To: Design
Subject: Kick-off, three-way comb busbar for motor breakers

Panel builders wire the supply sides of neighbouring motor circuit breakers with loose links, which takes time and invites mistakes. We want a rigid, insulated comb busbar that joins three three-pole breakers on one rail. An existing feed block supplies any one tap-off. Plan for 100,000 a year.

**Fixed by the breakers**
- Tap-offs at 54 ±0.2 mm, poles at 13.5 mm, M4 clamp screws.
- Fork blades up to 8.2 mm wide and 1.21 mm thick, with a 4.5 mm slot. The screw axis is 5.4 mm from the tips, and 11.2 mm is bare.
- All nine blades in one plane within 0.3 mm.
- Room: 21 mm back from the breakers' faces, 2 mm above the blades' middle plane, 9.5 mm below it, 170 mm along the row.

**Electrical**
- 690 V, 63 A from any tap-off to any other, rise no more than 60 K in air of -25 to 55 °C.
- 6 kV impulse: 5.5 mm clearance and 10 mm creepage between phases.
- 10 kA fault behind a current-limiting device.
- IP20 when fitted, with unused forks capped. Insulation must be self-extinguishing.

**Handling**
- The fitter pushes all three tap-offs home together with up to 250 N.
- A hand may lean on the fitted comb with 100 N over any tap-off.
- Only the terminals carry it, so no more than 75 g.
- Ratings readable from the front and from one end.

We are a metal-stamping and plastics-moulding shop. Plastic walls under 0.8 mm do not fill reliably on our presses.

## Design

## What the terminals leave open

The breakers fix the blades, so the free choices are how three phases run along the row, how they reach one common plane, and what keeps them apart. The worst electrical case is 63 A entering at one end tap-off and leaving at the other, 108 mm away. The worst mechanical case is the leaning hand, because nine thin blades carry the whole comb.

Two full-width blades at 13.5 mm leave 13.5 - 8.2 = 5.3 mm of air, less than the 5.5 mm required. I take 0.5 mm off the inner prong of each outer fork. The gap becomes 5.8 mm, and the slot and screw position stay as they are.

## Three phases in a shallow space

Each phase gets one continuous spine with three necks and forks. Separate forks joined to a bar would mean nine joints per comb, each adding resistance.

The blade thickness sets the strip at 1.21 mm. A spine 8.3 mm wide gives 10 mm². Hot, one phase has about 0.395 mΩ from end to end, 0.24 of it in the spine, so the loss is 3 × 63² × 0.395 mΩ, about 4.7 W. Over 85 cm² of surface at 12 W/m²K that is a rise of about 46 K. A spine only as wide as the 5 mm neck would bring the loss to 6.6 W and the rise to about 65 K, over the limit. A 16 mm² spine would bring the comb to about 83 g, also over.

Side by side, three spines need 3 × 8.3 + 2 × 0.89 = 26.7 mm of depth, and there are 21. Standing on edge, with the necks crossing above, they would have 9.5 - 0.6 - 0.9 - 1.7 = 6.3 mm of height between the plastic under the necks and two skins below, which costs a quarter of the section. Stacked flat at 2.1 mm pitch, the copper and its gaps take 5.4 mm of height. I choose the stack, with each spine shifted one pole along. The spines then spread over 142 mm, well within 170.

## Getting every fork into one plane

The blades must lie near the top of the space, so all three phases crank upward: L1 by 1.75 mm, L2 by 3.85 and L3 by 5.95. L1 cannot stay flat. The 2 mm above the blade plane leaves 1.4 mm over the copper, while two layers of plastic over a spine need about 1.7.

The necks climb in front of the spines above them, starting 2.5 mm ahead of the spine edge. The crank angles are 30, 60 and 80 degrees, so every crank ends inside the plastic, about 1 mm or more short of the collar face.

## Solid insulation in two shots

A channelled shell with a lid would be simple to mould, but the barriers between levels would be cut through wherever a neck climbs, leaving air paths between phases. Moulding round the copper gives solid plastic instead.

One shot is not enough. Nothing would hold three thin spines 0.89 mm apart against the melt, and any steel that held them would leave holes down to live copper. So a first shot, the carrier, fixes the spines, and a second, the housing, covers the places where the steel gripped.

In the carrier's mould each spine is held every 27 mm, by a neck in front and an ear behind in turn. I do not count on the two shots fusing. A short sleeve round each neck makes the path along the joint 0.85 + 0.9 + 6.8 + 0.9 + 0.85 = 10.3 mm between neighbouring necks. Ears of different phases are 10.5 mm apart.

Outside, a flat front would give 8.5 mm from neck to neck. Noses and collars that stand forward raise the creepage to about 13 mm.

## Copper from a progressive die

The three conductors are copper ETP strip, rolled to temper R290 for a yield of 250 MPa. At 100,000 sets a year a progressive die pierces, notches, cranks and parts them. It asks for one thickness, bends no tighter than the strip (1.5 mm inside), a flat of 2 mm or more between bends, and rounded inner corners. Tumbling breaks the edges. The forks stay bare.

## Making the melt hold the carrier down

Both shots are PA6-GF30 V0, insert-moulded, with pilots in the fork slots to set the pitch.

The carrier has four nearly equal layers, so pressure above and below each spine evens out. Its ends, where one or two spines are missing, are cored by grooves.

The housing's mould parts at the underside of the blades, with 1 degree of draft each way. The carrier stands on five feet. The skin above it is 1.7 mm and the skin below 0.9, so the melt leads above and presses it down. Stops above and behind reach the mould's steel, so it can neither lift nor slide back. The carrier's gate is trimmed flush with the middle stop behind. Pockets in the underside core the thick places.

The ratings go on a die-cut polyester label with a tail round one end. Copper strip, resin and adhesive film are bought in. There are no bought components, since the breakers' own screws do the clamping.

## Order of assembly

L3, L2 and L1 are laid in the carrier's mould in that order, each one pole along. The shut mould brings all nine forks into one plane, and the carrier is shot. It is tested between phases while faults can still be found, then set in the second mould for the housing. The forks are gauged, continuity and insulation are tested, and the label goes on last.

## Check against the brief

- **Pitch and plane:** nominal 54 and 13.5 mm, forks in one plane. The tolerances are to be tested by gauge.
- **Blades:** met, at no more than 8.2 mm wide and 1.21 mm thick, with a 4.5 mm slot, the screw axis 5.4 mm from the tips and 30.2 - 19 = 11.2 mm bare. All three tap-offs are alike, but the feed block's fit has to be tried.
- **Room:** met. It takes 20 mm behind the breakers with the push rib, 1.6 above the blade plane over the raised bands, 8.35 below it and 152 along the row.
- **Mass:** met, at about 67 g of the 75 allowed: 41 g of copper and 26 g of resin.
- **Temperature rise:** about 46 K estimated. To be tested, with the air range.
- **Clearance and creepage:** met, at 5.8 mm in air, about 13 mm outside and 10 mm or slightly more along the buried joint, which leaves almost no margin there.
- **690 V, 6 kV impulse and 10 kA fault:** to be tested.
- **IP20:** to be tested on the breakers, with spare forks capped.
- **Self-extinguishing:** not shown by the V0 grade's name alone. Its data sheet has to give V0 at 0.8 mm, the thinnest wall.
- **Push of 250 N:** met at the middle of the row, if all nine forks share it. A rib along the back stands 1 mm proud, so the palm bears on it, at most 2 mm below the blades. Bending is 250 × 2 / 7.39 mm³ = 68 MPa, plus 7 MPa direct, against 250. Flesh that sinks past the rib also presses on the back below it. Even spread over the whole height, the push has a lever of 8.35 - 4.9 = 3.45 mm, and the total is about 124 MPa. On a plain back a push at the lower edge would have a lever of 8.35 mm and bring the total to about 290 MPa. Off centre it is missed: if an end tap-off takes five sixths with the palm sunk in, its forks see 208 × 3.45 / 2.46 + 17 = 309 MPa. The rib must stand prouder, for which the room leaves 1 mm, and the sum be redone.
- **Hand of 100 N:** missed at the ends and at the back edge, and not shown in the middle. At mid-depth over the middle tap-off, with all nine forks clamped, the prongs see 100 × 16.7 / 7.39 = 226 MPa, a thin margin even if they share it equally. As the comb flexes, the middle three take more, and how much has to be worked out. At the push rib, behind the back edge, the lever is 25.8 mm and they see 349. Over an end tap-off about five sixths of the load falls on three forks: 83 × 16.7 / 2.46, about 565 MPa, so they bend. The limit there is about 44 N at mid-depth and 29 N at the rib. The terminals fix the blade, so R290 strip is essential, and the noses must reach forward below the blades to rest against the breakers' faces. Longer noses alone won't do, because the mould's 1 degree of draft would hold their feet clear of the faces. A front that touches low down, the stress left in the blades and the load on those faces have to be worked out, then tested.
- **Walls of 0.8 mm:** met. The collars have just 0.8 mm. Under the notch bevels the housing has 0.82 mm and the carrier 0.84 over the top spine's edge. Bevels 0.6 mm further back would leave the two shots only 1.18 mm together. The pockets pass the corners of the sleeves at 0.83 mm, where piers 0.5 mm narrower would leave 0.6. The carrier's stops come flush with the surface, as the feet do, because films of 0.25 to 0.35 mm over them may not close. The stops are plastic, so such films would insulate nothing.
- **Ratings:** met. The broad face reads 690 V, 50 Hz, 63 A in 3 mm figures. Below, three lines of 2 mm letters give 6 kV, IP20 with spare forks capped, and 10 kA behind a current-limiting device. With 1 mm between lines that takes 12 of the 14.4 mm. The 10 kA line has 38 characters and would be about 47 mm long in ordinary letters, so the small lines are set in narrow ones, about 1 mm each, and it takes 38 of the 42.4 mm. The tail repeats 690 V over 63 A in 2.5 mm figures, which take 6 of its 8 mm.
- **Volume:** met in principle only. Every piece comes from a die or mould suited to 100,000 a year, but the cycle times of the two shots, with three conductors to lay in, have yet to be worked out.

The model below doesn't have the noses that rest on the breakers or the prouder push rib yet. They must be in it before release.

design.py (build123d, millimetres) builds the pieces and their assembly, and ends with product, the parts list, where each made piece names the folder of its shop programs. Its other words: joins: how the copies of a body hold; order: each copy with the way it comes from, and how far; stands: false if it is held, hung or bolted down; mounted: what a wall, door or bench holds; set: formed after fitting; part_of: the larger machine; yearly: how many are made in a year; spec: the ratings, loads, sizes and flows of such a product; tools: tool points with their payload.

FILE: design.py
"""Three-phase comb busbar, 63 A, 690 V: a carrier is moulded round three stamped combs."""
from math import radians, tan

from build123d import *


# Forks to the breaker maker's own terminal pattern; its screw clamps (IEC 60947-1) are taken as M4
TAP_PITCH, POLE_PITCH = 54, 13.5
TAPS = (-TAP_PITCH, 0, TAP_PITCH)
L1, L2, L3 = PHASES = (-1, 0, 1)
POLES = [tap + phase * POLE_PITCH for tap in TAPS for phase in PHASES]
FORK_W, SLOT_W, NECK_W = 8.2, 4.5, 5
FORK_TRIM = 0.5  # off the inner prong of the outer forks: 5.8 of air between phases
FORK_L, SHOULDER_L, SCREW_IN = 8.8, 0.8, 5.4  # SCREW_IN: the screw's axis from the tips
TIP_W, TIP_L, TIP_R, TRIMMED_TIP_R = 0.3, 0.9, 0.8, 0.5  # lead-in of the prongs
TIP_EASE = 0.2  # the tips' edges are broken by tumbling, not coined
ROLL_W, ROLL_H = 0.5, 0.15  # the punch rolls the upper edge of each slot's root
FORK_Z = 8.35  # middle plane of the forks

# Housing: back face on y = 0, underside on z = 0
LENGTH, DEPTH, HEIGHT = 152, 30.2, 9.8  # DEPTH is over the forks
BODY_D, BODY_R = 16.2, 1.1
RIB_W, RIB_H, RIB_RAMP = 3.3, 0.4, 0.7
END = LENGTH / 2 - RIB_H
HALF_PLAN = [(0, 0), (0, -BODY_D), (END, -BODY_D), (END, -RIB_W - RIB_RAMP), (LENGTH / 2, -RIB_W), (LENGTH / 2, 0)]
NOSE_W, NOSE_D, NOSE_KNEE, NOSE_TUCK = 8.2, 17.9, 3, 0.7
NOSE_ROOT = 14.2  # inside the body
COLLAR_D, COLLAR_WALL = 19, 0.8  # the thinnest wall that fills
LEDGE_ROOT, LEDGE_STEP, LEDGE_FALL = 15.2, 0.4, 0.4
NOTCHES = (-TAP_PITCH / 2, TAP_PITCH / 2)
NOTCH_W, NOTCH_DRAFT = 9.4, 3
BEVEL_TOP, BEVEL_FOOT, BEVEL_Z = 11.1, 14.8, 4.6  # with BRIDGE_CUT, leaves 0.8 in each shot over the top spine's edge
PUSH_L, PUSH_D, PUSH_H = 135, 1, 2.8  # rib along the back, for the fitter's palm
BAND_W, BAND_H, BAND_FRONT, SEAM = 9, 0.15, 0.25, 0.1
CORNER_R, EDGE_R, BLEND_R = 0.6, 0.5, 0.2
DRAFT, MISMATCH = 1, 0.05  # the body lies back from the cap at the parting line
CORE_WALL, CORE_TOP = 0.9, 1.3  # left round the pockets in the underside
CORE_PIER = 1.4  # piers wider than the sleeves by this leave 0.8 at the sleeves' corners

# Conductors
COPPER, COPPER_R = 1.21, 0.7  # stock strip; radius of the outline's corners
SPINE_W, SPINE_L = 8.3, 115  # 10 mm2
SPINE_BACK, LEVEL_PITCH = 2.6, 2.1  # 0.89 of seamless resin between phases
EAR_W, EAR_L = 3, 1.6  # the carrier's mould clamps each spine by these and by its necks
EARS = (-TAP_PITCH / 2, TAP_PITCH / 2)
CRANK_AT, BEND_R, CRANK_ANGLE = 10.8, 1.5, {L1: 30, L2: 60, L3: 80}
FORK_REACH = DEPTH - SPINE_BACK
PARTING = FORK_Z - COPPER / 2

# Carrier: the creepage over its skin is 10 between phases, enough for 690 V, so the housing need not fuse to it
CARRIER_H, CARRIER_Z, CARRIER_WALL, CARRIER_DRAFT = 7.2, 4.5, 0.85, 0.5  # CARRIER_Z: its middle plane
SLEEVE_W, SLEEVE_L = NECK_W + 2 * CARRIER_WALL, 0.9  # round each neck
GROOVE_W, GROOVE_PITCH, GROOVES = 1.3, 2.8, 3  # core the ends, where spines are missing
BRIDGE_CUT = 0.45  # off its edge, under the housing's bevels
PAD_L, PAD_W, PAD_DRAFT = 5, 1.4, 5  # feet below, stops above and behind
BACK_STOP = 2.51  # the stops come flush with the housing, 10 or more from bare copper; the gate is trimmed off flush
CARRIER_L = SPINE_L + 2 * POLE_PITCH + 2 * CARRIER_WALL
CARRIER_D = SPINE_W + 2 * CARRIER_WALL
CARRIER_Y = -SPINE_BACK - SPINE_W / 2
CARRIER_PLACE = Location((0, CARRIER_Y, CARRIER_Z))

# Label
LABEL_L, LABEL_W, LABEL_R, FILM = 42.4, 14.4, 1.5, 0.1
LABEL_BACK, LABEL_END = 0.6, 1.2  # from the housing's back and end
TAIL_W = 10.8
TAIL_DROP = 8  # down the end face

SIDES = (-1, 1)
BACK = (Align.CENTER, Align.MAX)


def lean(length, angle=DRAFT):
    return length * tan(radians(angle))


def notch_width(z):
    return NOTCH_W + 2 * lean(z - BEVEL_Z, NOTCH_DRAFT)


def level(phase):
    """Height of a spine's middle plane in the housing."""
    return CARRIER_Z - phase * LEVEL_PITCH


def seat(phase):
    return Location((phase * POLE_PITCH, -SPINE_BACK, level(phase)))


def prong(phase, side, reach=FORK_REACH):
    """Half a fork as two rows of corners (x, y, radius): from the spine out to the tip, and from the screw out to the tip."""
    neck, inner, outer = NECK_W / 2, SLOT_W / 2, FORK_W / 2 - (FORK_TRIM if side == -phase else 0)
    tip_r = TRIMMED_TIP_R if side == -phase else TIP_R
    flank = [(neck, -SPINE_W, COPPER_R), (neck, FORK_L - reach, COPPER_R), (outer, FORK_L - SHOULDER_L - reach, COPPER_R),
             (outer, TIP_L - reach, COPPER_R), (outer - TIP_W, -reach, tip_r)]
    slot = [(inner, SCREW_IN - reach, 0), (inner, TIP_L - reach, COPPER_R), (inner + TIP_W, -reach, tip_r)]
    return [[(side * x, y, r) for x, y, r in row] for row in (flank, slot)]


def conductor(phase):
    """A spine with two ears, and three necks cranked up to the fork plane; the origin is the middle of its back edge."""
    rise, angle = FORK_Z - level(phase), CRANK_ANGLE[phase]
    knee = CRANK_AT + lean(BEND_R + COPPER / 2, angle / 2)
    root = SPINE_L / 2 - TAP_PITCH
    (left, left_slot), (right, right_slot) = (prong(phase, side) for side in SIDES)
    corners = [(0, 0, 0), (-root, -SPINE_W, 0), *left, *left_slot[::-1], *right_slot, *right[::-1], (root, -SPINE_W, 0)]
    with BuildSketch() as fork:
        with BuildLine():
            FilletPolyline([(x, y) for x, y, _ in corners], radius=[r for _, _, r in corners], close=True)
        make_face()
        with Locations((0, SCREW_IN - FORK_REACH)):
            Circle(SLOT_W / 2, mode=Mode.SUBTRACT)
    with BuildPart() as comb:
        with BuildSketch(Plane.YZ):
            with BuildLine():
                FilletPolyline((EAR_L, 0), (-knee, 0), (-knee - lean(rise, 90 - angle), rise), (-FORK_REACH, rise), radius=BEND_R + COPPER / 2)
            trace(line_width=COPPER)
        extrude(amount=LENGTH / 2, both=True)
        fillet(comb.edges().filter_by(Axis.X).group_by(Axis.Y)[0], TIP_EASE)
        with BuildSketch() as plan:
            Rectangle(SPINE_L, SPINE_W, align=BACK)
            with Locations([(x, EAR_L) for x in EARS]):
                Rectangle(EAR_W, EAR_L, align=BACK)
            fillet(plan.vertices().group_by(Axis.Y)[1].sort_by(Axis.X)[1:-1], COPPER_R)
            with Locations([(tap, 0) for tap in TAPS]):
                add(fork.sketch)
        extrude(amount=HEIGHT, both=True, mode=Mode.INTERSECT)
        with Locations([(tap, SCREW_IN - FORK_REACH, rise + COPPER / 2 - ROLL_H) for tap in TAPS]):
            Cone(SLOT_W / 2 - ROLL_W, SLOT_W / 2 + ROLL_W, 2 * ROLL_H, mode=Mode.SUBTRACT)
    return comb.part


def make_conductor_l1():
    return conductor(L1)


def make_conductor_l2():
    return conductor(L2)


def make_conductor_l3():
    return conductor(L3)


def combs():
    return [seat(phase) * conductor(phase) for phase in PHASES]


def make_carrier():
    # The first shot, round all three spines; the origin is the middle of L2's spine
    half_h, half_d = CARRIER_H / 2, CARRIER_D / 2
    pad_y = half_d - CARRIER_WALL
    with BuildPart() as carrier:
        with BuildSketch():
            RectangleRounded(CARRIER_L, CARRIER_D, CORNER_R)
        extrude(amount=half_h, both=True, taper=CARRIER_DRAFT)
        fillet(carrier.edges().group_by(Axis.Z)[0] + carrier.edges().group_by(Axis.Z)[-1], EDGE_R)
        with BuildSketch(Plane.XZ.offset(SPINE_W / 2)):
            with Locations([(tap + phase * POLE_PITCH, -phase * LEVEL_PITCH) for tap in TAPS for phase in PHASES]):
                RectangleRounded(SLEEVE_W, COPPER + 2 * CARRIER_WALL, EDGE_R)
        extrude(amount=CARRIER_WALL + SLEEVE_L)
        # Stepped grooves run out at the ends, from above on the right and from below on the left
        for side in SIDES:
            for missing, depth in (1, LEVEL_PITCH), (2, half_h):
                with BuildSketch(Location((side * (CARRIER_L / 2 + missing * POLE_PITCH), 0, side * half_h))):
                    with GridLocations(0, GROOVE_PITCH, 1, GROOVES):
                        SlotOverall(2 * len(PHASES) * POLE_PITCH, GROOVE_W)
                extrude(amount=-side * depth, taper=DRAFT, mode=Mode.SUBTRACT)
        for x in NOTCHES:
            with BuildSketch(Plane.YZ.offset(x)):
                with Locations((-half_d, half_h)):
                    Polygon((0, 0), (0, -BRIDGE_CUT * (HEIGHT - BEVEL_Z) / (BEVEL_FOOT - BEVEL_TOP)), (BRIDGE_CUT, 0), align=None)
            extrude(amount=NOTCH_W / 2 + CARRIER_WALL, both=True, mode=Mode.SUBTRACT)
        # In the housing's mould it stands on five feet, and stops keep it from the roof and the back wall
        rear = [(tap, pad_y) for tap in TAPS]
        for side, reach, spots in (-1, CARRIER_Z, rear + [(x, -pad_y) for x in NOTCHES]), (1, HEIGHT - CARRIER_Z, rear):
            with BuildSketch(Plane.XY.offset(side * (half_h - EDGE_R))):
                with Locations(spots):
                    SlotOverall(PAD_L, PAD_W)
            extrude(amount=side * (reach - half_h + EDGE_R), taper=PAD_DRAFT)
        with BuildSketch(Plane.XZ.offset(-SPINE_W / 2)):
            with Locations([(tap, 0) for tap in TAPS]):
                SlotOverall(PAD_L, PAD_W)
        extrude(amount=-BACK_STOP, taper=PAD_DRAFT)
        add([CARRIER_PLACE.inverse() * comb for comb in combs()], mode=Mode.SUBTRACT)
    return carrier.part


def pack():
    """The carrier with its combs, as it lies in the housing."""
    parts = [CARRIER_PLACE * make_carrier(), *combs()]
    with BuildPart() as insert:
        add(parts)
    return insert.part


def cap():
    """The housing above the parting line, with the tops of the noses and the six ledges."""
    with BuildSketch() as ledges:
        Rectangle(2 * END, NOSE_D, align=BACK)
        with Locations([(tap, 0) for tap in TAPS]):
            Rectangle(2 * POLE_PITCH + NOSE_W, NOSE_D, align=BACK, mode=Mode.SUBTRACT)
    with BuildPart() as part:
        with BuildSketch(Plane.XY.offset(PARTING)) as plan:
            Polygon(HALF_PLAN, align=None)
            mirror(about=Plane.YZ)
            add(ledges.sketch)
            with Locations([(x, 0) for x in POLES]):
                Rectangle(NOSE_W, NOSE_D, align=BACK)
            fillet(plan.vertices(), CORNER_R)
        extrude(amount=HEIGHT - PARTING, taper=DRAFT)
        fillet(part.edges().group_by(Axis.Z)[-1], EDGE_R)
        # The ledges step down and slope toward the breaker
        with BuildPart(mode=Mode.SUBTRACT):
            with BuildSketch(Plane.YZ) as rebate:
                Polygon((-LEDGE_ROOT, HEIGHT), (-NOSE_D, HEIGHT), (-NOSE_D, HEIGHT - LEDGE_STEP - LEDGE_FALL), (-LEDGE_ROOT, HEIGHT - LEDGE_STEP), align=None)
                fillet(rebate.vertices().sort_by(Axis.Y)[1], BLEND_R)
            extrude(amount=LENGTH / 2, both=True)
            extrude(ledges.sketch, HEIGHT, mode=Mode.INTERSECT)
    return part.part


def nose():
    """The buttress under a fork, tucked in at its foot, and the collar round the neck."""
    with BuildPart() as part:
        with BuildSketch(Location((0, -NOSE_ROOT, 0))):
            Rectangle(NOSE_W - 2 * MISMATCH, NOSE_D - MISMATCH - NOSE_ROOT, align=BACK)
        extrude(amount=PARTING)
        draft(part.faces().sort_by(Axis.Z)[1:-1], Plane.XY.offset(PARTING), -DRAFT)
        sole = part.faces().sort_by(Axis.Z)[0]
        chamfer(sole.edges().sort_by(Axis.Y)[0], NOSE_TUCK, NOSE_KNEE, reference=sole)
        fillet(part.edges().filter_by(Axis.X, reverse=True).filter_by_position(Axis.Y, -NOSE_D, -BODY_D), CORNER_R)
        with BuildSketch(Plane.XZ.offset(BODY_D)):
            with Locations((0, FORK_Z)):
                RectangleRounded(NECK_W + 2 * COLLAR_WALL, COPPER + 2 * COLLAR_WALL, EDGE_R)
        extrude(amount=COLLAR_D - BODY_D)
    return part.part


def band():
    """The raised band over the bridge between two tap-offs, with a fine seam down its bevel."""
    brow, knee = Vector(0, -BEVEL_TOP - BAND_H, HEIGHT + BAND_H), Vector(0, -BEVEL_FOOT - BAND_FRONT, BEVEL_Z)
    with BuildPart() as part:
        with BuildSketch(Plane.YZ):
            Polygon((-EDGE_R, 0), (-EDGE_R - BAND_H, brow.Z), (brow.Y, brow.Z), (knee.Y, knee.Z), (knee.Y + lean(BEVEL_Z), 0), align=None)
        extrude(amount=BAND_W / 2, both=True)
        fillet(part.edges().filter_by(Plane.YZ).filter_by_position(Axis.Z, BAND_H, 2 * HEIGHT), EDGE_R)
        with BuildSketch(Plane(knee, x_dir=(1, 0, 0), z_dir=brow - knee).offset(SEAM)):
            Rectangle(SEAM, SEAM, rotation=45)
        extrude(amount=(brow - knee).length - 2 * SEAM)
    return part.part


def push_rib():
    """The rib along the back that takes the fitter's push near the blades' plane; the parting line splits it."""
    with BuildPart() as part:
        with BuildSketch(Plane.XY.offset(PARTING)):
            RectangleRounded(PUSH_L, 2 * PUSH_D, CORNER_R)
        extrude(amount=PUSH_H / 2, both=True, taper=DRAFT)
        fillet(part.edges().group_by(Axis.Z)[0] + part.edges().group_by(Axis.Z)[-1], EDGE_R)
    return part.part


def outer_body():
    """The housing's outside, solid."""
    parting = Plane.XY.offset(PARTING)
    with BuildPart() as body:
        with BuildSketch(parting) as plan:
            Polygon(HALF_PLAN, align=None)
            mirror(about=Plane.YZ)
            offset(amount=-MISMATCH, kind=Kind.INTERSECTION)
            fillet(plan.vertices(), BODY_R)
        extrude(amount=BEVEL_Z - PARTING)
        draft(body.faces().sort_by(Axis.Z)[1:-1], parting, -DRAFT)
        add(cap())
        # Two bevelled notches part the tap-offs
        for x in NOTCHES:
            for y, z in (BEVEL_FOOT, BEVEL_Z), (BEVEL_TOP, HEIGHT):
                with BuildSketch(Location((x, -y, z))):
                    Rectangle(notch_width(z), COLLAR_D - y, align=BACK)
            loft(ruled=True, mode=Mode.SUBTRACT)
            ledge_ends = body.edges().filter_by_position(Axis.X, x - notch_width(HEIGHT) / 2, x + notch_width(HEIGHT) / 2)
            fillet(ledge_ends.sort_by(Axis.Y)[:2], CORNER_R)
        # Below the bevels the notches run straight down, with round corners
        with BuildPart() as foot:
            with BuildSketch() as plan:
                add(Pos(Z=-BEVEL_Z) * body.faces().sort_by(Axis.Z)[0])
                fillet(plan.vertices().group_by(Axis.Y)[0].filter_by_position(Axis.X, -TAP_PITCH, TAP_PITCH), BODY_R)
            extrude(amount=BEVEL_Z)
            draft(foot.faces().sort_by(Axis.Z)[1:-1], Plane.XY.offset(BEVEL_Z), -DRAFT)
        with Locations([(x, 0) for x in POLES]):
            add(nose())
        with Locations([(x, 0) for x in NOTCHES]):
            add(band())
        add(push_rib())
    return body.part


def pocket(width, depth, height):
    """A core for the housing's underside; the origin is the middle of its back edge."""
    with BuildPart() as core:
        with BuildSketch():
            RectangleRounded(width, depth, CORNER_R, align=BACK)
        extrude(amount=height)
        draft(core.faces().sort_by(Axis.Z)[1:-1], Plane.XY, DRAFT)
    return core.part


def make_housing():
    # The top skin is nearly twice as thick as the bottom one, so the melt leads above and presses the carrier onto its feet
    back, front = CARRIER_D / 2 - CARRIER_Y + CORE_WALL, BODY_D - CORE_WALL - lean(PARTING)
    pier = SLEEVE_W + CORE_PIER
    corner = END - CORE_WALL - lean(PARTING) - POLES[-1] - pier / 2
    # Pockets of a tap-off (x, width, back, front, height): between the necks, beside them and under the upper two
    pockets = [(side * POLE_PITCH / 2, POLE_PITCH - pier, back, front, HEIGHT - CORE_TOP) for side in SIDES]
    pockets += [(side * (POLE_PITCH + (pier + corner) / 2), corner, back, front, HEIGHT - CORE_TOP) for side in SIDES]
    pockets += [(phase * POLE_PITCH, pier - 2 * CORE_WALL, back + SLEEVE_L, front + NOSE_TUCK, level(phase) - COPPER / 2 - CORE_WALL)
                for phase in (L1, L2)]
    with BuildPart() as housing:
        add(outer_body())
        for x, width, near, far, height in pockets:
            core = pocket(width, far - near, height)
            with Locations([(tap + x, -near) for tap in TAPS]):
                add(core, mode=Mode.SUBTRACT)
        # A slot in each end wall
        end_wall = END - lean(PARTING) - CARRIER_L / 2
        with BuildSketch():
            with Locations([(side * (CARRIER_L + end_wall) / 2, CARRIER_Y) for side in SIDES]):
                RectangleRounded(end_wall - 2 * CORE_WALL, CARRIER_D, CORNER_R)
        extrude(amount=PARTING, taper=DRAFT, mode=Mode.SUBTRACT)
        add(pack(), mode=Mode.SUBTRACT)
    return housing.part


def make_label():
    """Rating label; its tail wraps round the housing's end, whose top edge is the y axis."""
    mid, cap_h = FILM / 2, HEIGHT - PARTING
    with BuildPart() as label:
        with BuildSketch(Plane.XZ):
            with BuildLine():
                FilletPolyline((-LABEL_END - LABEL_L, mid), (mid, mid), (mid, -cap_h),
                               (mid - MISMATCH - lean(TAIL_DROP - cap_h), -TAIL_DROP), radius=EDGE_R + mid)
            trace(line_width=FILM)
        extrude(amount=LABEL_W, both=True)
        with BuildSketch():
            with Locations((-LABEL_END, 0)):
                RectangleRounded(LABEL_L, LABEL_W, LABEL_R, align=Align.MAX)
            with Locations((0, TAIL_W - LABEL_W)):
                Rectangle(LABEL_L, TAIL_W, align=BACK)
        extrude(amount=HEIGHT, both=True, mode=Mode.INTERSECT)
    return label.part


if __name__ == "__main__":
    assembly = Compound(children=[
        Location((0, 0, 0)) * make_housing(),  # Housing-1
        CARRIER_PLACE * make_carrier(),  # Carrier-1
        seat(L1) * make_conductor_l1(),  # Conductor L1-1
        seat(L2) * make_conductor_l2(),  # Conductor L2-1
        seat(L3) * make_conductor_l3(),  # Conductor L3-1
        Location((END, -LABEL_BACK, HEIGHT)) * make_label(),  # Label-1
    ])

CONDUCTORS = ["Conductor L1-1", "Conductor L2-1", "Conductor L3-1"]
product = {
    "name": "Three-phase comb busbar, 63 A, three tap-offs",
    "yearly": 100000,
    "part_of": "motor starter panel",
    "pieces": {
        "Housing": {"folder": "housing", "material": "PA6-GF30 V0", "finish": "#38393b plastic"},
        "Carrier": {"folder": "carrier", "material": "PA6-GF30 V0", "finish": "#38393b plastic"},
        # The strip is rolled to temper R290 (yield 250 MPa or more), which the grade's name leaves out
        "Conductor L1": {"folder": "conductor_l1", "material": "copper ETP", "finish": "copper"},
        "Conductor L2": {"folder": "conductor_l2", "material": "copper ETP", "finish": "copper"},
        "Conductor L3": {"folder": "conductor_l3", "material": "copper ETP", "finish": "copper"},
        "Label": {"folder": "label", "material": "polyester film", "finish": "#dde0e5 plastic", "set": True},
    },
    "joins": [*[[shot, copy, "overmould"] for shot in ("Carrier-1", "Housing-1") for copy in CONDUCTORS],
              ["Housing-1", "Carrier-1", "overmould"],
              ["Label-1", "Housing-1", "glue"]],  # the film's own adhesive
    "stands": False,
    "mounted": CONDUCTORS,  # the breakers' terminals clamp only the nine forks
    "order": [
        *[{"put": [copy], "from": [0, 0, 1], "travel": HEIGHT} for copy in CONDUCTORS[::-1]],  # onto the pilots of the carrier's mould
        # The two shots come from no side: each is moulded round what is there
        {"put": ["Carrier-1"], "from": [0, 1, 0], "travel": BODY_D},
        {"put": ["Housing-1"], "from": [0, 0, 1], "travel": HEIGHT},
        {"put": ["Label-1"], "from": [0, 0, 1], "travel": HEIGHT},
    ],
    "spec": {
        "size": [LENGTH, DEPTH + PUSH_D, HEIGHT],
        "grams": 67,
        "volts": 690, "amps": 63, "hz": 50,
        "watts_lost": 4.7,  # hot, with 63 A from end to end
        "bil_kv": 6, "celsius": [-25, 55],
        "ka": 10,  # only behind a current-limiting fuse or breaker
        "ip": "IP20",  # only with every fork in a terminal or capped
        "loads": [{"on": "Housing-1", "newtons": 250, "way": [0, -1, 0], "at": [0, PUSH_D, PARTING]},  # pushed home by the rib
                  {"on": "Housing-1", "newtons": 100, "way": [0, 0, -1], "at": [0, -BODY_D / 2, HEIGHT]}],  # a hand on the fitted comb
        "mates": [[copy, "comb fork"] for copy in CONDUCTORS],  # motor-breaker forks, 8.2 wide at 13.5, not the modular 12 at 17.8
        "swap": {"pull": [0, 1, 0], "grip": "Housing-1", "release": "the breakers' nine terminal screws", "live": False, "tools": True},
    },
}
